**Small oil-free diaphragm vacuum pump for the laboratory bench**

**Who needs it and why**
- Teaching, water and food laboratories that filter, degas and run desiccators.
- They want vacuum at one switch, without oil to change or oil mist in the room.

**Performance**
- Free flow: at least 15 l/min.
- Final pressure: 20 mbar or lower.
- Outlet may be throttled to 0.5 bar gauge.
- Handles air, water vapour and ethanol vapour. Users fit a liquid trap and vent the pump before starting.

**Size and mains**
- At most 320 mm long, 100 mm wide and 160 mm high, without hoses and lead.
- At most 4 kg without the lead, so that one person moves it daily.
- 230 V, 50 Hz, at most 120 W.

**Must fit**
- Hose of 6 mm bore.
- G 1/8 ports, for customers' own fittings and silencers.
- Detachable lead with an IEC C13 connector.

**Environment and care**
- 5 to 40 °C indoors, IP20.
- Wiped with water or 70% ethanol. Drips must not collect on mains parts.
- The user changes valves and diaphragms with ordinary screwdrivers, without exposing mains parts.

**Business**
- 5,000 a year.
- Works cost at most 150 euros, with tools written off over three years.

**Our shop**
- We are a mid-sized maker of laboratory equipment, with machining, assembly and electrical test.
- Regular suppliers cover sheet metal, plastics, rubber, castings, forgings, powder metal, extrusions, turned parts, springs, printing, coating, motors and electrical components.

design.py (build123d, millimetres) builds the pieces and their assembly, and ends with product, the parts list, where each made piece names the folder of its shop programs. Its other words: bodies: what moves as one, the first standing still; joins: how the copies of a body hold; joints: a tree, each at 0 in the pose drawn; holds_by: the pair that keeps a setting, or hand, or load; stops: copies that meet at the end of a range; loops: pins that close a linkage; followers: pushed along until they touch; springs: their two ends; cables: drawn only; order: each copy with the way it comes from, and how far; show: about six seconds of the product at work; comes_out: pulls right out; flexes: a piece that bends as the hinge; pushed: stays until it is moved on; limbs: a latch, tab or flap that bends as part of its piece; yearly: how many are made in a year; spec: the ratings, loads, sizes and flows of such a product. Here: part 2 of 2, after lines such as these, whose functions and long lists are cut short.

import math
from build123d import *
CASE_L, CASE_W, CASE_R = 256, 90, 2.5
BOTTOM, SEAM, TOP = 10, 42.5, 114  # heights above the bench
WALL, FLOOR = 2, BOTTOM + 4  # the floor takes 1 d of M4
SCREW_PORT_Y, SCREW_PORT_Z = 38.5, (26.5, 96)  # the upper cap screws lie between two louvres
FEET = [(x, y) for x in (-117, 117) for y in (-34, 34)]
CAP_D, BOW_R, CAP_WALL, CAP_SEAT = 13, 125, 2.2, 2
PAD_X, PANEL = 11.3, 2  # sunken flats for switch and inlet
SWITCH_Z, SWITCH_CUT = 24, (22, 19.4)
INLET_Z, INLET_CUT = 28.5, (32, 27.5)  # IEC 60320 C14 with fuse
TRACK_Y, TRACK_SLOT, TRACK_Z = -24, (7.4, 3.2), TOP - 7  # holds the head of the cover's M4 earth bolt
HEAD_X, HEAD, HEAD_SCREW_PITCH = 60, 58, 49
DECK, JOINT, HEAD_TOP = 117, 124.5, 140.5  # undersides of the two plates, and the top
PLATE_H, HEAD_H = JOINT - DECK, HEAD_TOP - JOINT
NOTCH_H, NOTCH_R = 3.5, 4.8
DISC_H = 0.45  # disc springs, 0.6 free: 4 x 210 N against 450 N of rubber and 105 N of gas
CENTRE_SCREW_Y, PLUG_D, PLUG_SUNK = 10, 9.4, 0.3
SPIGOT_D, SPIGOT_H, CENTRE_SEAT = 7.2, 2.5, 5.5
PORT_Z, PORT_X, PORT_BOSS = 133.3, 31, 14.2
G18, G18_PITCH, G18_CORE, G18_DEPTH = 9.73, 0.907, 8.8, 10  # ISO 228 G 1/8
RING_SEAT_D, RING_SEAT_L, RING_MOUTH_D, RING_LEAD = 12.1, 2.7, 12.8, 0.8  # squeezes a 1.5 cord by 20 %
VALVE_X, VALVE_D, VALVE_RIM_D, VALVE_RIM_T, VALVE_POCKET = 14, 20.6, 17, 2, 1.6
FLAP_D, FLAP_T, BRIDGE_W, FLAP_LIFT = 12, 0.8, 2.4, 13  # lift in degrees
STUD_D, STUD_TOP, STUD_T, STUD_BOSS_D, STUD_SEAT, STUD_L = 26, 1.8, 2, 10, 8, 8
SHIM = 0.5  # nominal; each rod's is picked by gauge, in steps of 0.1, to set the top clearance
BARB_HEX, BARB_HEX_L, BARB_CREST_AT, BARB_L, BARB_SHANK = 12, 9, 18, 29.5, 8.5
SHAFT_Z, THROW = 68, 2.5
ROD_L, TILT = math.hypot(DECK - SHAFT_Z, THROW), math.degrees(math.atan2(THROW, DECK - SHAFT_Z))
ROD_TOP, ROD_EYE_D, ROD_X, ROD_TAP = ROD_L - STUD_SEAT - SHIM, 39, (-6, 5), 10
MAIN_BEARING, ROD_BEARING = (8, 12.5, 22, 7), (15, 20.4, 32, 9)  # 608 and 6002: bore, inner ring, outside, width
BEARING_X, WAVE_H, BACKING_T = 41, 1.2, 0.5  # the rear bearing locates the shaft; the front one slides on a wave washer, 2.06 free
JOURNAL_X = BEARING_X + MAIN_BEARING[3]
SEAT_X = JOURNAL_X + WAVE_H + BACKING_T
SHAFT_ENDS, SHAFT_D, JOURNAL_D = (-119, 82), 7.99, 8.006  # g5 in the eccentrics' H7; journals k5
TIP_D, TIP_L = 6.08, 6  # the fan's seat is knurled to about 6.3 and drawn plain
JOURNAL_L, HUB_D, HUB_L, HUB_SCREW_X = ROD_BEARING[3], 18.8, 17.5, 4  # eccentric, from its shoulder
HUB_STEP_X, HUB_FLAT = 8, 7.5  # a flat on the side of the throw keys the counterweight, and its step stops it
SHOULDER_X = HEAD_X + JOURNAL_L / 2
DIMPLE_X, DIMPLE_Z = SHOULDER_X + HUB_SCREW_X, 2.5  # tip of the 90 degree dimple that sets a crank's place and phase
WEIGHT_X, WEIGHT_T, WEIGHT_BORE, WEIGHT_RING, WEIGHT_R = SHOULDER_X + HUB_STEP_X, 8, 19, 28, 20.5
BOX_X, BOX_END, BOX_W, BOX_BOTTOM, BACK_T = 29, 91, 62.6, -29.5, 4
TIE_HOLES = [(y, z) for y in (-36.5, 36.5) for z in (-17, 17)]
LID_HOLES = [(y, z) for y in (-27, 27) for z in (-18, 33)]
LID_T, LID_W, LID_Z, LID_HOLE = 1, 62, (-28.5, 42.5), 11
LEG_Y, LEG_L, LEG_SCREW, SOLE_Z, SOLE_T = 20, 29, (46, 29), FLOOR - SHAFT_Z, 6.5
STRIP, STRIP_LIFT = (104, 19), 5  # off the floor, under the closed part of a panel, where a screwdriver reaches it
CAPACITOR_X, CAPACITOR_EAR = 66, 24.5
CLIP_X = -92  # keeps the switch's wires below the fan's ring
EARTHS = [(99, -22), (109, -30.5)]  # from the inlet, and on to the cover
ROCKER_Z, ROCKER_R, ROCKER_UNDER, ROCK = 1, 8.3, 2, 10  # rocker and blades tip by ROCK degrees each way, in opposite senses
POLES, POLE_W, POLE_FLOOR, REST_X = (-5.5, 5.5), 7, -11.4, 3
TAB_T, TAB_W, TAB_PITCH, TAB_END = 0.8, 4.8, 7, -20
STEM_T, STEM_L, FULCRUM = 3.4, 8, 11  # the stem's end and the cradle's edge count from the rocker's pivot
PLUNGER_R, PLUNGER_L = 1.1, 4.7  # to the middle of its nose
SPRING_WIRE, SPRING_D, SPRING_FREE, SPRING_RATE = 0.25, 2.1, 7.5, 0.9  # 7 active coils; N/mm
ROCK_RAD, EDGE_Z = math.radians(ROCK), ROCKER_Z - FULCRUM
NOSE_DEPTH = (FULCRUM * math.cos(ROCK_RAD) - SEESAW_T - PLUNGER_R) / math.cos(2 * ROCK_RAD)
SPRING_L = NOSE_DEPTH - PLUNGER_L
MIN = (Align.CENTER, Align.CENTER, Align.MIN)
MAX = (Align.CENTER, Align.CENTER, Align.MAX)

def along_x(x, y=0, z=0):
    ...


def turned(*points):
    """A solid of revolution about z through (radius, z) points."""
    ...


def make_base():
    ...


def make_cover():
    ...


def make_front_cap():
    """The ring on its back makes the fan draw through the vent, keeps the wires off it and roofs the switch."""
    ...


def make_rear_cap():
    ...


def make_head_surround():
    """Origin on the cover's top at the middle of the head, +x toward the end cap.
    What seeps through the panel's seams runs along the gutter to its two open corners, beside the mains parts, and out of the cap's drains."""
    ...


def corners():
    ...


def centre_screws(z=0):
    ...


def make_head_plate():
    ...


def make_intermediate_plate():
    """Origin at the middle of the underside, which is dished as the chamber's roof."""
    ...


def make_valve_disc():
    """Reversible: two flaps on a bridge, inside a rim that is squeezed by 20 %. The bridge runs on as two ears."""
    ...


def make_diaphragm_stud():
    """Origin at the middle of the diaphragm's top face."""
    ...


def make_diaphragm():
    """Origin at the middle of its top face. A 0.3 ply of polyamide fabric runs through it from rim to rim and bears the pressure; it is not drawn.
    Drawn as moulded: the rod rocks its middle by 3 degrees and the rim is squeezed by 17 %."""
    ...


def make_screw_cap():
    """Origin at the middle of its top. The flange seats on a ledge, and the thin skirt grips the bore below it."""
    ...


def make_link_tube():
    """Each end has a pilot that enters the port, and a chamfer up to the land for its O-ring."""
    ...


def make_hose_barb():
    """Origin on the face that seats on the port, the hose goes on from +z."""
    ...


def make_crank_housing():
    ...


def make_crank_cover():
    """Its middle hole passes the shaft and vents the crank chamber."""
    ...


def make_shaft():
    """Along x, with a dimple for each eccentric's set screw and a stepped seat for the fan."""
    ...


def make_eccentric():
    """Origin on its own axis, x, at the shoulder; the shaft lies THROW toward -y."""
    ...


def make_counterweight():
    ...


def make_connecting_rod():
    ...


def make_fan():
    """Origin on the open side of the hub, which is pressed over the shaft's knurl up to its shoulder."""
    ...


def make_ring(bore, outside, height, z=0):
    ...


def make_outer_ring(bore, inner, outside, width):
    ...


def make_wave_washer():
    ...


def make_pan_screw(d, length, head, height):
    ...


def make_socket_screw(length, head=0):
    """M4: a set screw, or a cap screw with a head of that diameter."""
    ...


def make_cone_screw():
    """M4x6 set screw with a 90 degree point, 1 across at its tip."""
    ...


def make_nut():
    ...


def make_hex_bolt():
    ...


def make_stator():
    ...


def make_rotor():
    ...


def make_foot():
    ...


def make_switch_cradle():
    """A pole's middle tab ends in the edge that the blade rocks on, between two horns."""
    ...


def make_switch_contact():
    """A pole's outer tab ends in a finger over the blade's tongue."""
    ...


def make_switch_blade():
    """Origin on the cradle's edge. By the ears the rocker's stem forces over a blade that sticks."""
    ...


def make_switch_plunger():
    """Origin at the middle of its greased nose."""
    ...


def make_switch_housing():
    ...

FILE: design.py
def make_switch_rocker():
    with BuildPart() as level:
        with BuildSketch(Plane.XZ):
            Circle(ROCKER_R)
            Polygon((0, 1.3), (ROCKER_R, 2.8), (ROCKER_R, -ROCKER_UNDER), (-ROCKER_R, -ROCKER_UNDER), (-ROCKER_R, 2.8), align=None, mode=Mode.INTERSECT)
        extrude(amount=10, both=True)
        Cylinder(0.6, 21.1, rotation=(90, 0, 0))
        with Locations(*[(0, y) for y in POLES]):  # stems, bored for spring and plunger
            Box(STEM_T, POLE_W, STEM_L, align=MAX)
            Cylinder(PLUNGER_R + 0.05, STEM_L, align=MAX, mode=Mode.SUBTRACT)
    with BuildPart() as rocker:
        with Locations(Location((0, 0, ROCKER_Z), (0, -ROCK, 0))):
            add(level.part)
    return rocker.part


def make_mains_inlet():
    with BuildPart() as inlet:
        with BuildSketch():
            RectangleRounded(31, 36, 2)
        extrude(amount=3)
        with BuildSketch():
            RectangleRounded(27.1, 31.6, 2.3)
        extrude(amount=-24)
        with BuildSketch(Plane.XY.offset(3)):
            Polygon((-12.3, -3.3), (12.3, -3.3), (12.3, 8.3), (7.3, 13.3), (-7.3, 13.3), (-12.3, 8.3), align=None)
        extrude(amount=-16.5, mode=Mode.SUBTRACT)
        with Locations((-7, 3, -14), (7, 3, -14), (0, 7, -14)):  # pins and tabs
            Box(2, 4, 12.5, align=MIN)
            Box(0.8, 6.3, 18, align=MAX)
        with Locations((0, 7, -14)):  # IEC 60320: earth makes first
            Box(2, 4, 15.5, align=MIN)
        with BuildSketch(Plane.XZ):  # snaps
            Polygon((13.25, -PANEL - 0.1), (14.75, -PANEL - 0.1), (13.25, -PANEL - 7), align=None)
            mirror(about=Plane.YZ)
        extrude(amount=4, both=True)
        with BuildSketch(Plane.XY.offset(3)):  # fuse drawer
            with Locations((0, -10.2)):
                Rectangle(24, 8)
                Rectangle(23, 7, mode=Mode.SUBTRACT)
        extrude(amount=-1.5, mode=Mode.SUBTRACT)
    return inlet.part


TERMINAL_STRIP_POLES = 3  # poles
TERMINAL_STRIP_PITCH = 8  # pitch
TERMINAL_STRIP_L = 23  # length
TERMINAL_STRIP_W = 16.5  # width, along the wires
TERMINAL_STRIP_H = 13  # height
TERMINAL_STRIP_HOLE = 2.7  # fixing hole between poles
TERMINAL_STRIP_TUBE = 4.4  # brass tube diameter
TERMINAL_STRIP_BORE = 2.8  # wire hole
TERMINAL_STRIP_SCREW = 2.5  # clamp screw thread
TERMINAL_STRIP_HEAD = 4.0  # clamp screw's head, slotted, held in its shaft
TERMINAL_STRIP_SY = 4.2  # screws from the middle, along the wires


def make_terminal_strip_housing():
    mid = 1.2 + TERMINAL_STRIP_TUBE / 2
    with BuildPart() as housing:
        with BuildSketch():
            Rectangle(TERMINAL_STRIP_L - 2, TERMINAL_STRIP_HOLE + 2.4)  # the web that joins the poles
        extrude(amount=2.5)
        with GridLocations(TERMINAL_STRIP_PITCH, 1, TERMINAL_STRIP_POLES, 1):
            Box(TERMINAL_STRIP_PITCH - 1, TERMINAL_STRIP_W, mid + TERMINAL_STRIP_TUBE / 2 + 0.8, align=(Align.CENTER, Align.CENTER, Align.MIN))
            with Locations((0, -TERMINAL_STRIP_SY), (0, TERMINAL_STRIP_SY)):
                Cylinder(TERMINAL_STRIP_HEAD / 2 + 1.05, TERMINAL_STRIP_H, align=(Align.CENTER, Align.CENTER, Align.MIN))
        with GridLocations(TERMINAL_STRIP_PITCH, 1, TERMINAL_STRIP_POLES - 1, 1):
            Cylinder(TERMINAL_STRIP_HOLE / 2, 3 * TERMINAL_STRIP_H, mode=Mode.SUBTRACT)  # for the fixing screws, whose heads sit between the towers
        with GridLocations(TERMINAL_STRIP_PITCH, 1, TERMINAL_STRIP_POLES, 1):
            with Locations(Location((0, 0, mid), (90, 0, 0))):
                Cylinder(TERMINAL_STRIP_TUBE / 2 + 0.03, TERMINAL_STRIP_W + 1, mode=Mode.SUBTRACT)
            with Locations((0, -TERMINAL_STRIP_SY, mid), (0, TERMINAL_STRIP_SY, mid)):
                Cylinder(TERMINAL_STRIP_SCREW / 2 + 0.5, TERMINAL_STRIP_H, align=(Align.CENTER, Align.CENTER, Align.MIN), mode=Mode.SUBTRACT)
            with Locations((0, -TERMINAL_STRIP_SY, mid + TERMINAL_STRIP_TUBE / 2), (0, TERMINAL_STRIP_SY, mid + TERMINAL_STRIP_TUBE / 2)):
                Cylinder(TERMINAL_STRIP_HEAD / 2 + 0.25, TERMINAL_STRIP_H, align=(Align.CENTER, Align.CENTER, Align.MIN), mode=Mode.SUBTRACT)  # room for the head to come down
    return housing.part


def make_terminal_strip_tubes():
    with BuildPart() as tubes:
        with GridLocations(TERMINAL_STRIP_PITCH, 1, TERMINAL_STRIP_POLES, 1):
            with Locations(Location((0, 0, 1.2 + TERMINAL_STRIP_TUBE / 2), (90, 0, 0))):
                Cylinder(TERMINAL_STRIP_TUBE / 2, TERMINAL_STRIP_W - 4)
                Cylinder(TERMINAL_STRIP_BORE / 2, TERMINAL_STRIP_W, mode=Mode.SUBTRACT)
            with Locations((0, -TERMINAL_STRIP_SY, 1.2 + TERMINAL_STRIP_TUBE / 2), (0, TERMINAL_STRIP_SY, 1.2 + TERMINAL_STRIP_TUBE / 2)):
                Cylinder(TERMINAL_STRIP_SCREW / 2 + 0.03, TERMINAL_STRIP_H, align=(Align.CENTER, Align.CENTER, Align.MIN), mode=Mode.SUBTRACT)
    return tubes.part


def make_terminal_strip_screws():
    tip = 1.2 + TERMINAL_STRIP_TUBE / 2 + TERMINAL_STRIP_BORE / 2
    with BuildPart() as screws:
        with GridLocations(TERMINAL_STRIP_PITCH, 1, TERMINAL_STRIP_POLES, 1):
            with Locations((0, -TERMINAL_STRIP_SY, tip), (0, TERMINAL_STRIP_SY, tip)):
                Cylinder(TERMINAL_STRIP_SCREW / 2, TERMINAL_STRIP_H - 1.5 - tip, align=(Align.CENTER, Align.CENTER, Align.MIN))
            with Locations((0, -TERMINAL_STRIP_SY, TERMINAL_STRIP_H - 1.5), (0, TERMINAL_STRIP_SY, TERMINAL_STRIP_H - 1.5)):
                Cylinder(TERMINAL_STRIP_HEAD / 2, 0.7 * TERMINAL_STRIP_SCREW, align=(Align.CENTER, Align.CENTER, Align.MAX))
                Box(TERMINAL_STRIP_HEAD + 1, 0.8, 1.8, mode=Mode.SUBTRACT)
    return screws.part


def make_capacitor():
    with BuildPart() as capacitor:
        Box(28, 37, 17, align=MIN)
        fillet(capacitor.edges().filter_by(Axis.X), 1)
        with BuildSketch():
            with Locations((0, CAPACITOR_EAR - 1.5)):
                RectangleRounded(12, 13, 4)
            with Locations((0, CAPACITOR_EAR)):
                Circle(2.15, mode=Mode.SUBTRACT)
        extrude(amount=2.5)
    return capacitor.part


def make_earth_lug():
    with BuildPart() as lug:
        with BuildSketch():
            Circle(4)
            Rectangle(7.5, 2.8, align=(Align.MIN, Align.CENTER))
            Circle(2.15, mode=Mode.SUBTRACT)
        extrude(amount=0.75)
        with Locations(along_x(7, 0, 1.65)):
            Cylinder(2.15, 10, align=MIN)
    return lug.part


P_CLIP_NYLON_D = 5  # diameter of the cable or bundle that it holds
P_CLIP_NYLON_W = 10  # width of the band
P_CLIP_NYLON_T = 1.2  # thickness of the band
P_CLIP_NYLON_BEND = 1  # inner radius of the upper leg's bend
P_CLIP_NYLON_HOLE = 4.4  # screw hole
P_CLIP_NYLON_HX = 10.5  # from the cable's axis to the screw
P_CLIP_NYLON_END = 15.5  # from the cable's axis to the legs' end


def make_p_clip_nylon_band():
    r, b = P_CLIP_NYLON_D / 2 + P_CLIP_NYLON_T / 2, P_CLIP_NYLON_BEND + P_CLIP_NYLON_T / 2  # to the middle of the band: the loop, the upper leg's bend
    zl, zu = r + P_CLIP_NYLON_T / 2, 1.5 * P_CLIP_NYLON_T + 0.2
    fall = math.asin((zl - zu - b) / (r + b))
    xb = (r + b) * math.cos(fall)
    deg = math.degrees(fall)
    with BuildPart() as band:
        with BuildLine(Plane.XZ) as path:
            Line((P_CLIP_NYLON_END, P_CLIP_NYLON_T / 2), (0, P_CLIP_NYLON_T / 2))
            CenterArc((0, zl), r, -90, -270 - deg)
            CenterArc((xb, zu + b), b, 180 - deg, 90 + deg)
            Line((xb, zu), (P_CLIP_NYLON_END, zu))
        with BuildSketch(Plane(origin=(P_CLIP_NYLON_END, 0, P_CLIP_NYLON_T / 2), x_dir=(0, 1, 0), z_dir=(-1, 0, 0))):
            Rectangle(P_CLIP_NYLON_W, P_CLIP_NYLON_T)
        sweep(path=path.line)
        with Locations((P_CLIP_NYLON_HX, 0)):
            Cylinder(P_CLIP_NYLON_HOLE / 2, 10, mode=Mode.SUBTRACT)
        fillet(band.edges().filter_by(Axis.Z).group_by(Axis.X)[-1], 0.4 * P_CLIP_NYLON_W)  # the legs' rounded ends
    return band.part


# Holes in the floor
BASE_CLEAR = [(x * LEG_SCREW[0], y * LEG_SCREW[1]) for x in (-1, 1) for y in (-1, 1)]
BASE_TAPS = {2.5: [(STRIP[0], STRIP[1] + side * TERMINAL_STRIP_PITCH / 2) for side in (-1, 1)], 3: FEET, 4: [(CAPACITOR_X, CAPACITOR_EAR), (CLIP_X, P_CLIP_NYLON_HX), *EARTHS]}


if __name__ == "__main__":
    ends = [Rot(0, 0, 180), Rot()]  # front, rear: the eccentrics stand 180 degrees apart
    units = [end * Pos(0, 0, SHAFT_Z) for end in ends]
    heads = [Pos(-HEAD_X, 0), Pos(HEAD_X, 0)]
    rods = [unit * Pos(HEAD_X, THROW) * Rot(TILT, 0, 0) for unit in units]
    corner_places = [head * place for head in heads for place in corners().locations]
    centre_places = [head * place for head in heads for place in centre_screws(JOINT).locations]
    notch, down = HEAD_TOP - NOTCH_H, Rot(180, 0, 0)
    switch = Location(Plane((-CASE_L / 2 - PAD_X, 0, SWITCH_Z), x_dir=(0, 0, 1), z_dir=(-1, 0, 0)))
    stems = [switch * Pos(0, y, ROCKER_Z) * Rot(0, -ROCK, 0) for y in POLES]
    housing, lid, eccentric, weight, rod = make_crank_housing(), make_crank_cover(), make_eccentric(), make_counterweight(), make_connecting_rod()
    stud, diaphragm, plate, head_plate, valve = make_diaphragm_stud(), make_diaphragm(), make_intermediate_plate(), make_head_plate(), make_valve_disc()
    surround, barb, plug, foot = make_head_surround(), make_hose_barb(), make_screw_cap(), make_foot()
    corner_screw, m4x10, m4x8, m4x6, m3x8, m3x6 = [make_pan_screw(*size) for size in ((4, 30, 8, 3.1), (4, 10, 8, 3.1), (4, 8, 8, 3.1), (4, 6, 8, 3.1), (3, 8, 5.6, 2.4), (3, 6, 5.6, 2.4))]
    cap_screw, strip_screw, tie_bolt, set_screw, nut = make_pan_screw(2.9, 13, 5.5, 2.4), make_pan_screw(2.5, 16, 5, 2.1), make_socket_screw(75, 7), make_socket_screw(5), make_nut()
    washer4, washer3, disc_spring = make_ring(4.3, 9, 0.8), make_ring(3.2, 7, 0.5), turned((4, 0), (4, 0.4), (2.1, DISC_H), (2.1, DISC_H - 0.4))
    lock_washer, lug, cone_screw = make_ring(4.3, 8, 0.5), make_earth_lug(), make_cone_screw()
    earths = [*[Pos(x, y, FLOOR) * Rot(0, 0, 180) for x, y in EARTHS], Pos(0, TRACK_Y, TRACK_Z) * down]
    ears = [Pos(CAPACITOR_X, CAPACITOR_EAR, FLOOR + 2.5), Pos(CLIP_X, P_CLIP_NYLON_HX, FLOOR + 2.6)]
    strip = Pos(*STRIP, FLOOR + STRIP_LIFT) * Rot(0, 0, 90)
    assembly = Compound(children=[
        Location() * make_base(),  # Base-1
        Location() * make_cover(),  # Cover-1
        ends[0] * Pos(CASE_L / 2, 0) * make_front_cap(),  # Front cap-1
        ends[1] * Pos(CASE_L / 2, 0) * make_rear_cap(),  # Rear cap-1
        *[end * along_x(CASE_L / 2 + CAP_SEAT, y, z) * cap_screw for end in ends for y in (-SCREW_PORT_Y, SCREW_PORT_Y) for z in SCREW_PORT_Z],  # Cap screw
        *[end * Pos(HEAD_X, 0, TOP) * surround for end in ends],  # Head surround
        *[Pos(x, y, BOTTOM) * foot for x, y in FEET],  # Foot
        *[Pos(x, y, BOTTOM) * make_ring(3.3, 8.4, 1, -2.8) for x, y in FEET],  # Foot washer
        *[Pos(x, y, BOTTOM - 2.8) * down * m3x6 for x, y in FEET],  # Foot screw
        along_x(0, 0, SHAFT_Z) * make_stator(),  # Stator-1
        along_x(0, 0, SHAFT_Z) * make_rotor(),  # Rotor-1
        Pos(0, 0, SHAFT_Z) * make_shaft(),  # Shaft-1
        *[unit * housing for unit in units],  # Crank housing
        *[unit * along_x(BEARING_X) * make_ring(*MAIN_BEARING[:2], MAIN_BEARING[3]) for unit in units],  # Main bearing inner ring
        *[unit * along_x(BEARING_X) * make_outer_ring(*MAIN_BEARING) for unit in units],  # Main bearing outer ring
        units[0] * along_x(JOURNAL_X) * make_wave_washer(),  # Wave washer-1
        units[1] * along_x(JOURNAL_X) * make_ring(15, 21, WAVE_H),  # Locating ring-1
        *[unit * along_x(SEAT_X - BACKING_T) * make_ring(15, 21, BACKING_T) for unit in units],  # Bearing shim
        *[units[0] * along_x(BOX_X + BACK_T, y, z) * tie_bolt for y, z in TIE_HOLES],  # Tie bolt
        *[units[1] * along_x(BOX_X + BACK_T, y, z) * lock_washer for y, z in TIE_HOLES],  # Tie washer
        *[units[1] * along_x(BOX_X + BACK_T + 0.5, y, z) * nut for y, z in TIE_HOLES],  # Tie nut
        *[Pos(x, y, BOTTOM) * down * lock_washer for x, y in BASE_CLEAR],  # Mounting washer
        *[Pos(x, y, BOTTOM - 0.5) * down * m4x10 for x, y in BASE_CLEAR],  # Mounting screw
        *[unit * Pos(SHOULDER_X, THROW) * eccentric for unit in units],  # Eccentric
        *[unit * Pos(DIMPLE_X, 0, DIMPLE_Z + 6.5) * cone_screw for unit in units],  # Eccentric set screw
        *[unit * Pos(WEIGHT_X, THROW) * Location(Plane.YZ) * weight for unit in units],  # Counterweight
        *[unit * Pos(WEIGHT_X + WEIGHT_T / 2, THROW + HUB_FLAT + 5) * Rot(-90, 0, 0) * set_screw for unit in units],  # Counterweight set screw
        *[place * along_x(-JOURNAL_L / 2) * make_ring(*ROD_BEARING[:2], JOURNAL_L) for place in rods],  # Rod bearing inner ring
        *[place * along_x(-JOURNAL_L / 2) * make_outer_ring(*ROD_BEARING) for place in rods],  # Rod bearing outer ring
        *[place * rod for place in rods],  # Connecting rod
        *[place * Pos(0, 0, ROD_TOP) * make_ring(5, 10, SHIM) for place in rods],  # Shim
        *[place * Pos(0, 0, ROD_L) * stud for place in rods],  # Diaphragm stud
        *[head * Pos(0, 0, DECK) * diaphragm for head in heads],  # Diaphragm
        *[unit * Pos(BOX_END, 0) * Location(Plane.YZ) * lid for unit in units],  # Crank cover
        *[unit * along_x(BOX_END + LID_T, y, z) * m3x6 for unit in units for y, z in LID_HOLES],  # Crank cover screw
        Location(Plane((SHAFT_ENDS[0] + TIP_L, 0, SHAFT_Z), x_dir=(0, 0, 1), z_dir=(-1, 0, 0))) * make_fan(),  # Fan-1
        *[head * Pos(0, 0, DECK) * plate for head in heads],  # Intermediate plate
        *[place * Pos(0, 0, SPIGOT_H) * make_ring(3, 4, 4, -4) for place in centre_places],  # Insert
        *[head * Pos(x, 0, JOINT - VALVE_POCKET / 2) * valve for head in heads for x in (-VALVE_X, VALVE_X)],  # Valve disc
        *[head * Pos(0, 0, JOINT) * head_plate for head in heads],  # Head plate
        *[place * Pos(0, 0, CENTRE_SEAT) * washer3 for place in centre_places],  # Centre washer
        *[place * Pos(0, 0, CENTRE_SEAT + 0.5) * washer3 for place in centre_places],  # Centre spring washer
        *[place * Pos(0, 0, CENTRE_SEAT + 1) * m3x8 for place in centre_places],  # Centre screw
        *[place * Pos(0, 0, HEAD_H - PLUG_SUNK) * plug for place in centre_places],  # Screw cap
        *[place * Pos(0, 0, notch) * washer4 for place in corner_places],  # Corner washer
        *[place * Pos(0, 0, notch + 0.8) * disc_spring for place in corner_places],  # Disc spring
        *[place * Pos(0, 0, notch + 0.8 + DISC_H) * corner_screw for place in corner_places],  # Corner screw
        *[head * along_x(side * (PORT_X - (RING_SEAT_L + RING_LEAD) / 2), 0, PORT_Z) * Torus(5.5, 0.75) for head in heads for side in (-1, 1)],  # O-ring
        along_x(0, 0, PORT_Z) * make_link_tube(),  # Link tube-1
        *[end * along_x(HEAD_X + PORT_X, 0, PORT_Z) * barb for end in ends],  # Hose barb
        switch * make_switch_housing(),  # Switch housing-1
        switch * make_switch_rocker(),  # Switch rocker-1
        *[stem * Pos(0, 0, -SPRING_L) * make_ring(SPRING_D - 2 * SPRING_WIRE, SPRING_D, SPRING_L) for stem in stems],  # Switch spring
        *[stem * Pos(0, 0, -NOSE_DEPTH) * make_switch_plunger() for stem in stems],  # Switch plunger
        *[switch * Pos(0, y, EDGE_Z) * Rot(0, ROCK, 0) * make_switch_blade() for y in POLES],  # Switch blade
        *[switch * Pos(0, y) * make_switch_cradle() for y in POLES],  # Switch cradle
        *[switch * Pos(0, y) * make_switch_contact() for y in POLES],  # Switch contact
        Location(Plane((CASE_L / 2 + PAD_X, 0, INLET_Z), x_dir=(0, 0, 1), z_dir=(1, 0, 0))) * make_mains_inlet(),  # Mains inlet-1
        strip * make_terminal_strip_housing(),  # Terminal strip-1
        strip * make_terminal_strip_tubes(),  # Terminal strip tubes-1
        strip * make_terminal_strip_screws(),  # Terminal strip clamp screws-1
        *[Pos(x, y, FLOOR) * make_ring(2.7, 5, STRIP_LIFT) for x, y in BASE_TAPS[2.5]],  # Terminal strip spacer
        *[Pos(x, y, FLOOR + STRIP_LIFT + TERMINAL_STRIP_TUBE + 2) * strip_screw for x, y in BASE_TAPS[2.5]],  # Terminal strip screw
        Pos(CAPACITOR_X, 0, FLOOR) * make_capacitor(),  # Capacitor-1
        Pos(CLIP_X, 0, FLOOR) * Rot(0, 0, 90) * make_p_clip_nylon_band(),  # Cable clip-1
        *[place * washer4 for place in ears],  # Ear washer
        *[place * Pos(0, 0, 0.8) * lock_washer for place in ears],  # Ear lock washer
        ears[0] * Pos(0, 0, 1.3) * m4x8,  # Capacitor screw-1
        ears[1] * Pos(0, 0, 1.3) * m4x8,  # Clip screw-1
        *[place * lock_washer for place in earths],  # Earth washer
        *[place * Pos(0, 0, 0.5) * lug for place in earths],  # Earth lug
        *[place * Pos(0, 0, 1.25) * washer4 for place in earths],  # Lug washer
        *[place * Pos(0, 0, 2.05) * m4x6 for place in earths[:2]],  # Earth screw
        Pos(0, TRACK_Y, TOP - WALL - TRACK_SLOT[1]) * make_hex_bolt(),  # Earth bolt-1
        earths[2] * Pos(0, 0, 2.05) * nut,  # Earth nut-1
    ])


def copies(name, count):
    return [f"{name}-{k + 1}" for k in range(count)]


def made(name, material, finish, **more):
    return {name: {"folder": name.lower().replace(" ", "_"), "material": material, "finish": finish, **more}}


def sold(name, material, finish, grams, **more):
    return {"bought": name, "material": material, "finish": finish, "grams": grams, **more}


def thread(male, d, pitch, start, end):
    return {"male": male, "d": d, "pitch": pitch, "from": start, "to": end}


def put(names, way, travel):
    return {"put": names if isinstance(names, list) else [names], "from": way, "travel": travel}


def wire(colour, *points):
    """A 0.75 mm2 core through the points."""
    ways = [list((Vector(b) - Vector(a)).normalized()) for a, b in zip(points[:1] + points[:-1], points[1:] + points[-1:])]
    return {"d": 2, "finish": f"{colour} plastic", "through": [["frame", list(p), way] for p, way in zip(points, ways)]}


X, Y, Z, BACK, DOWN = [1, 0, 0], [0, 1, 0], [0, 0, 1], [-1, 0, 0], [0, 0, -1]
STAGES = [(1, -1), (2, 1)]  # number, and the side on which it lies
MOTOR = "frameless induction motor 72 x 32, 230 V 50 Hz 100 W, 2800 rpm, with thermal switch"
SWITCH = f"lit rocker switch 21 x 24, cut-out 19.2 x 22, 2-pole, 6 A, 230 V, 3 N; springs {SPRING_RATE} N/mm, free length {SPRING_FREE}"
SWITCH_POLES, STEM = list(enumerate(POLES, 1)), [math.cos(ROCK_RAD), 0, math.sin(ROCK_RAD)]
TERMINALS = "terminal strip, 3 poles, 2.5 mm2, 450 V, 24 A"
CLAMPS = [(k * TERMINAL_STRIP_PITCH, side * TERMINAL_STRIP_SY) for k in (-1, 0, 1) for side in (-1, 1)]
FOOT = "rubber foot 15 x 10, screw hole M3, 5 kg"
VALVES = {"inlet valve 1": (-HEAD_X - VALVE_X, 1), "outlet valve 1": (-HEAD_X + VALVE_X, -1), "inlet valve 2": (HEAD_X - VALVE_X, 1), "outlet valve 2": (HEAD_X + VALVE_X, -1)}
SWITCH_X, INLET_TAB_X, SWITCH_TAB_X = -CASE_L / 2 - PAD_X - 1, CASE_L / 2 + PAD_X - 31, -CASE_L / 2 - PAD_X + 19
POLE_Z, LOW, OVER = FLOOR + STRIP_LIFT + 3.4, FLOOR + 3.7, FLOOR + 20.5  # wires at the strip, on the floor, and over the capacitor
LIVE, NEUTRAL, AUXILIARY = [STRIP[1] + k * TERMINAL_STRIP_PITCH for k in (-1, 0, 1)]
BARB_TIP, BARB_TURN = HEAD_X + PORT_X + BARB_L, 2500


def to_switch(lane, y, z, tab):
    """From the capacitor's top, between the legs, under the stator and through the clip, to a tab of the switch."""
    return [(80, lane, OVER), (50, lane, OVER), (25, lane, 22), (-40, lane / 2, LOW + z), (CLIP_X + 6, y, LOW + z), (CLIP_X - 6, y, LOW + z), (SWITCH_TAB_X + 10, POLES[1] * y, tab - 1), (SWITCH_TAB_X, POLES[1] * y, tab)]


def on_stem(y, depth):
    return [SWITCH_X + depth * STEM[0], y, SWITCH_Z + depth * STEM[2]]


def to_strip(pole):
    return [(STRIP[0] - 15, pole, POLE_Z + 2), (STRIP[0] - 5, pole, POLE_Z)]


def crank_steps(n, side):
    out, rod_up = [side, 0, 0], [0, -side * THROW / ROD_L, (DECK - SHAFT_Z) / ROD_L]
    return [
        {"group": f"crank {n}", "steps": [
            {"put": [f"Connecting rod-{n}"]},
            put([f"Rod bearing outer ring-{n}", f"Rod bearing inner ring-{n}"], out, 15),
            put(f"Eccentric-{n}", out, 20),
            put(f"Counterweight-{n}", out, 25),
            put(f"Counterweight set screw-{n}", [0, side, 0], 15)]},
        put(f"@crank {n}", out, 70),
        put(f"Eccentric set screw-{n}", Z, 50),
        put(f"Crank cover-{n}", out, 35),
        put(copies("Crank cover screw", 8)[4 * n - 4:4 * n], out, 15),
        put(f"Shim-{n}", rod_up, 20),
        {"group": f"diaphragm {n}", "steps": [{"put": [f"Diaphragm stud-{n}"]}, put(f"Diaphragm-{n}", Z, 15)]},  # vulcanised on the stud in the mould
        put(f"@diaphragm {n}", rod_up, 25)]  # screwed in by its rim, dry and hand tight


def head_steps(n):
    pair = lambda name: copies(name, 4)[2 * n - 2:2 * n]
    return {"group": f"head {n}", "steps": [
        {"put": [f"Intermediate plate-{n}"]},
        put(pair("Insert"), Z, 10),
        put(pair("Valve disc"), Z, 10),
        put(f"Head plate-{n}", Z, 15),
        *[put(pair(name), Z, 25) for name in ("Centre washer", "Centre spring washer", "Centre screw", "Screw cap")]]}


product = {
    "name": "Two-head mini diaphragm vacuum pump",
    "yearly": 5000,
    "pieces": {
        **made("Base", "aluminium 6063-T6", "#e2ece9 paint"),
        **made("Cover", "aluminium 6063-T6", "#e2ece9 paint"),
        **made("Front cap", "PC-ABS V0", "#26262b plastic"),
        **made("Rear cap", "PC-ABS V0", "#26262b plastic"),
        **made("Head surround", "PC-ABS V0", "#26262b plastic"),
        **made("Head plate", "PPS-GF40", "#30353c plastic", threads=[thread(False, G18, G18_PITCH, [s * (PORT_X - RING_SEAT_L), 0, PORT_Z - JOINT], [s * (PORT_X - G18_DEPTH), 0, PORT_Z - JOINT]) for s in (-1, 1)]),
        **made("Intermediate plate", "PPS-GF40", "#30353c plastic"),
        **made("Valve disc", "rubber EPDM", "black rubber"),
        **made("Diaphragm", "rubber EPDM", "black rubber"),  # EPDM calendered on polyamide fabric
        **made("Diaphragm stud", "free-cutting steel 11SMnPb30", "zinc steel", threads=[thread(True, 5, 0.8, [0, 0, -STUD_SEAT - 1.5], [0, 0, -STUD_SEAT - STUD_L])]),
        **made("Screw cap", "LDPE", "#202226 plastic", flexible=True),
        **made("Link tube", "PPS-GF40", "#26292e plastic"),
        **made("Hose barb", "PVDF", "#c3d0da plastic", threads=[thread(True, G18, G18_PITCH, [0, 0, -RING_SEAT_L], [0, 0, -BARB_SHANK])]),
        **made("Crank housing", "aluminium A380", "aluminium"),
        **made("Crank cover", "galvanised steel DX51D", "zinc steel"),
        **made("Shaft", "steel C45", "blackened steel"),
        **made("Eccentric", "free-cutting steel 11SMnPb30", "blackened steel"),
        **made("Counterweight", "sintered steel", "blackened steel"),
        **made("Connecting rod", "aluminium A380", "aluminium", threads=[thread(False, 5, 0.8, [0, 0, ROD_TOP], [0, 0, ROD_TOP - ROD_TAP])]),
        **made("Fan", "PA6", "white plastic"),
        "Stator": sold(MOTOR, "electrical steel and copper", "dark grey paint", 950),
        "Rotor": sold(MOTOR, "electrical steel and aluminium", "steel", 300),
        "Switch housing": sold(SWITCH, "pa66", "black plastic", 2.8),
        "Switch rocker": sold(SWITCH, "pc", "#46b41e plastic", 1.8),
        "Switch spring": sold(SWITCH, "spring steel", "steel", 0.02),
        "Switch plunger": sold(SWITCH, "pa66", "white plastic", 0.02),
        **{name: sold(SWITCH, "brass, silver plated", "silver", grams) for name, grams in (("Switch blade", 0.3), ("Switch cradle", 0.4), ("Switch contact", 0.45))},
        "Mains inlet": sold("IEC appliance inlet C14, 10 A, with fuse, snap-in, 2 mm panel; fuse 5 x 20 T 1 A", "pa6", "black plastic", 17),
        "Terminal strip": sold(TERMINALS, "pa6", "white plastic", 2.6),
        "Terminal strip tubes": sold(TERMINALS, "brass", "brass", 2.9, threads=[thread(False, 2.5, 0.45, [x, y, 4.8], [x, y, 5.4]) for x, y in CLAMPS]),
        "Terminal strip clamp screws": sold(TERMINALS, "zinc steel", "zinc steel", 1.1, threads=[thread(True, 2.5, 0.45, [x, y, 4.8], [x, y, 9.75]) for x, y in CLAMPS]),
        "Capacitor": sold("motor run capacitor 2.5 uF 450 V, box 37 x 28 x 17 with ear and two leads", "abs filled with film and resin", "black plastic", 26),
        "Earth lug": sold("insulated ring terminal M4 for 0.75 mm2 earth wire", "copper, tinned", "tin", 0.6),
        **{name: sold("serrated lock washer DIN 6798 A 4.3", "spring steel", "zinc steel", 0.15) for name in ("Earth washer", "Tie washer", "Mounting washer", "Ear lock washer")},
        "Cable clip": sold("nylon P-clip 5 mm, 10 wide, M4, black", "pa6", "black plastic", 0.6, flexible=True),
        "Wave washer": sold("wave spring washer for bearing 608, 21.6 x 17.8 x 0.3, 30 N", "spring steel", "steel", 0.3, flexible=True),
        "Bearing shim": sold("shim ring 15 x 21 x 0.5, steel, DIN 988", "steel", "steel", 0.7),
        "Locating ring": sold("shim ring 15 x 21 x 1.2, steel, DIN 988", "steel", "steel", 1.6),
        "Eccentric set screw": sold("set screw ISO 4027 M4x6, cone point", "steel", "blackened steel", 0.4, threads=[thread(True, 4, 0.7, [0, 0, 0], [0, 0, -4.5])]),
        "Terminal strip spacer": sold("round spacer M2.5 x 5, bore 2.7, outside 5, nylon", "pa6", "natural white nylon", 0.08),
        "Foot": sold(FOOT, "rubber", "black rubber", 1.5),
        "Foot washer": sold(FOOT, "zinc steel", "zinc steel", 0.4),
        "Shim": sold("shim ring 5 x 10 x 0.5, steel, DIN 988", "steel", "steel", 0.2),
        "Disc spring": sold("disc spring DIN 2093 A, 8 x 4.2 x 0.4, 210 N", "spring steel 51CrV4", "zinc steel", 0.1, flexible=True),
        "O-ring": {"bought": "ORING 9.5x1.5", "material": "rubber EPDM"},
        "Cap screw": {"bought": "TAPPING 2.9x13", "finish": "blackened steel"},
        **{name: {"bought": size} for name, size in {
            "Main bearing inner ring": "BEARING 608", "Main bearing outer ring": "BEARING 608", "Rod bearing inner ring": "BEARING 6002", "Rod bearing outer ring": "BEARING 6002",
            "Tie bolt": "ISO4762 M4x75", "Tie nut": "ISO4032 M4", "Mounting screw": "ISO7045 M4x10", "Foot screw": "ISO7045 M3x6", "Crank cover screw": "ISO7045 M3x6",
            "Counterweight set screw": "ISO4026 M4x5", "Insert": "INSERT M3x4", "Centre washer": "ISO7089 M3",
            "Centre spring washer": "DIN137 M3", "Centre screw": "ISO7045 M3x8", "Corner washer": "ISO7089 M4", "Corner screw": "ISO7045 M4x30",
            "Terminal strip screw": "ISO7045 M2.5x16", "Capacitor screw": "ISO7045 M4x8", "Clip screw": "ISO7045 M4x8", "Ear washer": "ISO7089 M4",
            "Lug washer": "ISO7089 M4", "Earth screw": "ISO7045 M4x6", "Earth bolt": "ISO4017 M4x8", "Earth nut": "ISO4032 M4"}.items()},
    },
    "bodies": {
        "frame": ["Base-1"],
        "shaft": ["Shaft-1", "Rotor-1", "Fan-1", *[copy for name in ("Main bearing inner ring", "Eccentric", "Eccentric set screw", "Counterweight", "Counterweight set screw", "Rod bearing inner ring") for copy in copies(name, 2)]],
        **{f"rod {n}": [f"{name}-{n}" for name in ("Connecting rod", "Rod bearing outer ring", "Shim", "Diaphragm stud")] for n, _ in STAGES},
        "rocker": ["Switch rocker-1", *copies("Switch spring", 2)],
        **{f"{part} {n}": [f"Switch {part}-{n}"] for part in ("blade", "plunger") for n, _ in SWITCH_POLES},
        "inlet barb": ["Hose barb-1", "O-ring-1"],
        "outlet barb": ["Hose barb-2", "O-ring-4"],
    },
    "joins": [  # set screws, crank cover screws and terminal strip screws also take thread-locking adhesive, the rods' seats retaining compound
        ["Rotor-1", "Shaft-1", "press"], ["Fan-1", "Shaft-1", "press"], ["Switch housing-1", "Front cap-1", "snap"], ["Mains inlet-1", "Rear cap-1", "snap"],
        ["Main bearing outer ring-2", "Crank housing-2", "glue"],  # retaining compound, cured while the wave washer holds the bearing on the locating ring
        *[join for n, _ in STAGES for join in (
            [f"Main bearing inner ring-{n}", "Shaft-1", "press"],
            [f"Rod bearing inner ring-{n}", f"Eccentric-{n}", "press"], [f"Rod bearing outer ring-{n}", f"Connecting rod-{n}", "press"],
            [f"Diaphragm-{n}", f"Diaphragm stud-{n}", "overmould"])],
        # the knurled inserts are melted in
        *[join for k in range(4) for join in ([f"Insert-{k + 1}", f"Intermediate plate-{k // 2 + 1}", "press"], [f"Screw cap-{k + 1}", f"Head plate-{k // 2 + 1}", "press"])],
    ],

    "joints": [
        {"name": "motor", "type": "hinge", "on": "frame", "moves": "shaft", "at": [0, 0, SHAFT_Z], "axis": X},
        # a rod has no slide or pin at its top: the diaphragm alone guides it
        *[{"name": f"stroke {n}", "type": "turn-slide", "on": "frame", "moves": f"rod {n}", "at": [side * HEAD_X, 0, DECK], "axis": Z, "about": X, "flexes": f"Diaphragm-{n}"} for n, side in STAGES],
        {"name": "switch", "type": "hinge", "on": "frame", "moves": "rocker", "at": [SWITCH_X, 0, SWITCH_Z], "axis": Y, "range": [0, 2 * ROCK], "holds_by": ["Switch plunger-1", "Switch blade-1"]},
        *[{"name": f"blade {n}", "type": "hinge", "on": "frame", "moves": f"blade {n}", "at": [SWITCH_X + FULCRUM, y, SWITCH_Z], "axis": [0, -1, 0], "range": [0, 2 * ROCK]} for n, y in SWITCH_POLES],
        *[{"name": f"plunger {n}", "type": "slide", "on": "rocker", "moves": f"plunger {n}", "at": on_stem(y, STEM_L - 1), "axis": STEM, "range": [-1, 0.2]} for n, y in SWITCH_POLES],
        *[{"name": name, "type": "screw", "on": "frame", "moves": name, "at": [side * (HEAD_X + PORT_X), 0, PORT_Z], "axis": [side, 0, 0], "pitch": G18_PITCH, "range": [0, BARB_TURN], "comes_out": True}
          for name, side in (("inlet barb", -1), ("outlet barb", 1))],
    ],
    "stops": [
        *[{"joint": "switch", "at": end, "between": ["Switch rocker-1", "Switch housing-1"]} for end in (0, 2 * ROCK)],
        *[{"joint": f"blade {n}", "at": end, "between": [f"Switch blade-{n}", stop]} for n, _ in SWITCH_POLES for end, stop in ((0, "Switch housing-1"), (2 * ROCK, f"Switch contact-{n}"))],
    ],
    "followers": [
        *[{"joint": f"blade {n}", "between": [f"Switch blade-{n}", "Switch rocker-1"], "pushed": True} for n, _ in SWITCH_POLES],
        *[{"joint": f"plunger {n}", "between": [f"Switch plunger-{n}", f"Switch blade-{n}"], "toward": 1} for n, _ in SWITCH_POLES],
    ],
    "springs": [{"copy": f"Switch spring-{n}", "from": ["rocker", on_stem(y, 0)], "to": [f"plunger {n}", on_stem(y, SPRING_L)]} for n, y in SWITCH_POLES],
    "loops": [{"between": [f"rod {n}", "shaft"], "at": [side * HEAD_X, side * THROW, SHAFT_Z], "axis": X} for n, side in STAGES],
    "limbs": [{"name": name, "of": f"Valve disc-{k + 1}", "box": [[BRIDGE_W / 2 + 0.2, 0.1 - FLAP_D / 2, -1], [FLAP_D / 2 + 0.05, FLAP_D / 2 - 0.1, 1]],
               "at": [x + BRIDGE_W / 2 + 0.2, 0, JOINT - VALVE_POCKET / 2], "axis": [0, way, 0], "range": [0, FLAP_LIFT]} for k, (name, (x, way)) in enumerate(VALVES.items())],
    "cables": [  # fused inlet, two-pole switch, terminal strip, motor and capacitor; green-yellow earth to base and cover; slack, receptacles and ferrules left off
        wire("brown", (INLET_TAB_X, -3, INLET_Z + 7), (96, -6, OVER), *to_switch(-9, -1, -1, SWITCH_Z)),
        wire("blue", (INLET_TAB_X, -3, INLET_Z - 7), (96, -3, 24), *to_switch(-3, 1, -1, SWITCH_Z)),
        wire("brown", *to_switch(-6, -1, 1, SWITCH_Z + TAB_PITCH)[::-1], (86, 8, 29), *to_strip(LIVE)),
        wire("blue", *to_switch(0, 1, 1, SWITCH_Z + TAB_PITCH)[::-1], (88, 12, 31), *to_strip(NEUTRAL)),
        *[wire(colour, (22, y, SHAFT_Z - 30), (27, y, OVER), (50, y + 5, OVER), (78, y + 8, OVER), *to_strip(pole)) for colour, y, pole in (("black", 2, LIVE), ("blue", 5, NEUTRAL), ("red", 8, AUXILIARY))],
        *[wire("black", (CAPACITOR_X + 14, y, FLOOR + 8.5), (CAPACITOR_X + 19, y + 3, FLOOR + 8), *to_strip(pole)) for y, pole in ((-9, LIVE), (9, AUXILIARY))],
        wire("green", (INLET_TAB_X, -7, INLET_Z), (96, -11, INLET_Z), (85, -22, INLET_Z), (75, -24, 25), (75, -23, 18), (EARTHS[0][0] - 16, EARTHS[0][1], FLOOR + 2.15)),
        wire("green", (EARTHS[1][0] - 16, EARTHS[1][1], FLOOR + 2.15), (78, -31, 19), (68, -33.4, 40), (52, -33.4, 96), (30, -33.4, 104), (16, TRACK_Y, TRACK_Z - 2.15)),
    ],
    "order": [
        {"put": ["Base-1"]},
        {"put": copies("Foot", 4) + copies("Foot washer", 4), "from": DOWN, "travel": 15},
        put(copies("Foot screw", 4), DOWN, 20),
        put(copies("Terminal strip spacer", 2), Z, 50),
        put(["Terminal strip-1", "Terminal strip tubes-1", "Terminal strip clamp screws-1"], Z, 50),
        put(["Capacitor-1", "Cable clip-1", *copies("Earth washer", 2)], Z, 50),
        put(copies("Earth lug", 2) + copies("Ear washer", 2), Z, 50),
        put(copies("Lug washer", 2) + copies("Ear lock washer", 2), Z, 50),
        put([*copies("Terminal strip screw", 2), "Capacitor screw-1", "Clip screw-1", *copies("Earth screw", 2)], Z, 50),
        {"group": "drive", "steps": [
            {"put": ["Stator-1", "Rotor-1"]},
            put("Shaft-1", BACK, 130),
            *[put([f"Main bearing inner ring-{n}", f"Main bearing outer ring-{n}"], [side, 0, 0], 90) for n, side in STAGES],
            put("Wave washer-1", BACK, 110),
            put("Locating ring-1", X, 110),
            *[put(f"{name}-{n}", [side, 0, 0], 110) for name in ("Bearing shim", "Crank housing") for n, side in STAGES],
            put(copies("Tie bolt", 4), BACK, 85),  # drawn up while both decks are clamped on one flat plate
            *[put(copies(name, 4), X, 15) for name in ("Tie washer", "Tie nut")],
            *[step for n, side in STAGES for step in crank_steps(n, side)],
            put("Fan-1", BACK, 20)]},
        put("@drive", Z, 60),
        *[put(copies(name, 4), DOWN, 20) for name in ("Mounting washer", "Mounting screw")],
        {"group": "hood", "steps": [
            {"put": ["Cover-1"]},
            put("Earth bolt-1", X, 140),
            *[put(name, DOWN, 70) for name in ("Earth washer-3", "Earth lug-3", "Lug washer-3", "Earth nut-1")],
            put("Head surround-1", BACK, 110),
            put("Head surround-2", X, 110)]},
        put("@hood", Z, 90),
        head_steps(1),
        head_steps(2),
        {"group": "link", "steps": [{"put": ["Link tube-1"]}, put("O-ring-2", BACK, 10), put("O-ring-3", X, 10)]},
        {"group": "heads", "steps": [{"put": ["@head 1"]}, put("@link", X, 15), put("@head 2", X, 15)]},
        put("@heads", Z, 30),
        *[put(copies(name, 8), Z, 40) for name in ("Corner washer", "Disc spring", "Corner screw")],
        {"group": "front", "steps": [{"put": ["Front cap-1"]}, put(["Switch housing-1", "Switch rocker-1", *[copy for part in ("spring", "plunger", "blade", "cradle", "contact") for copy in copies(f"Switch {part}", 2)]], BACK, 30)]},
        {"group": "rear", "steps": [{"put": ["Rear cap-1"]}, put("Mains inlet-1", X, 40)]},
        put("@front", BACK, 30),
        put("@rear", X, 40),
        put(copies("Cap screw", 8)[:4], BACK, 25),
        put(copies("Cap screw", 8)[4:], X, 25),
        {"group": "inlet", "steps": [{"put": ["Hose barb-1"]}, put("O-ring-1", X, 12)]},
        {"group": "outlet", "steps": [{"put": ["Hose barb-2"]}, put("O-ring-4", BACK, 12)]},
        put("@inlet", BACK, 15),
        put("@outlet", X, 15),
    ],
    "show": [{"move": {"switch": 2 * ROCK}, "seconds": 0.6}, {"light": True, "seconds": 0.3}, {"move": {"motor": 2160}, "seconds": 4.5, "steady": True}, {"move": {"switch": 0}, "seconds": 0.6}],
    "spec": {
        "size": [None, CASE_W, 141], "grams": 3400,
        "volts": 230, "watts": 100, "ip": 20, "bar": 0.5, "range_c": [5, 40],
        "mates": [["Head plate-1", "G1/8"], ["Head plate-2", "G1/8"]],
        "wetted": [f"{name}-1" for name in ("Hose barb", "O-ring", "Head plate", "Valve disc", "Intermediate plate", "Diaphragm", "Link tube")],
        "meets": ["water", "ethanol"],
        # the peak push against 0.5 bar, and the motor's pull-out torque; of its running 150 N mm the gas takes a mean of 90 at most
        # it starts vented; at vacuum each rod pulls up to 155 N, offset by the other head and carried over by the rotor's inertia
        "work": [{"drive": "motor", "by": "motor", "out": "stroke 2.slide", "travel": 2 * THROW, "newtons": 75, "rated": 300}],
        "loads": [{"in": "Head plate-2", "bar": 1}, {"on": "Diaphragm stud-1", "newtons": 155, "way": Z}],
        "flows": [{"of": "air", "bar": 1, "in": [1 - BARB_TIP, 0, PORT_Z], "out": [BARB_TIP - 1, 0, PORT_Z], "open": {name: FLAP_LIFT for name in VALVES}, "shut": {name: 0 for name in VALVES}}],
        "acts": [
            {"act": "lift", "grip": "Cover-1", "at": [0, -CASE_W / 2, 80], "by": ["weight"], "curve": [[0, 33], [100, 33]], "source": "worked"},
            {"act": "fitting nut", "joint": "inlet barb", "from": BARB_TURN, "to": 0, "grip": "Hose barb-1", "at": [-HEAD_X - PORT_X - 5, -BARB_HEX / 2, PORT_Z], "hold": "Cover-1",
             "by": [["O-ring-1", "Head plate-1"], ["Hose barb-1", "Head plate-1"]], "curve": [[BARB_TURN, 15], [900, 20], [600, 60], [30, 70], [0, 400]], "source": "worked"},
            {"act": "hose on barb", "mate": "hose of 6 mm bore", "grip": "Hose barb-1", "at": [-BARB_TIP, 0, PORT_Z], "hold": "Cover-1", "by": ["hose stretched over the crest"], "curve": [[0, 0], [3, 12], [11, 35], [15, 30]], "source": "worked"},
            {"act": "plug in the lead", "mate": "IEC C13 connector", "grip": "Mains inlet-1", "at": [CASE_L / 2 + PAD_X + 3, 0, INLET_Z], "hold": "Cover-1", "by": ["bought contacts"], "curve": [[0, 0], [5, 2], [8, 30], [16, 25]], "source": "worked"},
            *[{"act": act, "joint": "switch", "from": start, "to": end, "grip": "Switch rocker-1", "at": [SWITCH_X - out, 0, SWITCH_Z + z], "hold": "Cover-1",
               "by": [*copies("Switch spring", 2), *[[f"Switch plunger-{n}", f"Switch blade-{n}"] for n, _ in SWITCH_POLES]],
               "curve": [[start + (end - start) * part, torque] for part, torque in ((0, 23), (0.4, 17), (0.5, 0), (0.6, -4), (0.95, -8), (1, 15))], "source": "worked"}  # N mm: breakaway, the blades tip over, it runs on by itself and lands
              for act, start, end, out, z in (("switch on", 0, 2 * ROCK, 3.5, 6), ("switch off", 2 * ROCK, 0, 1.3, -6))],
            {"act": "hose off barb", "mate": "hose of 6 mm bore", "grip": "Hose barb-1", "at": [-BARB_TIP, 0, PORT_Z], "hold": "Cover-1", "by": ["the crest bites into the hose"], "curve": [[0, 0], [1, 45], [4, 30], [15, 0]], "source": "worked"},
        ],
    },
}
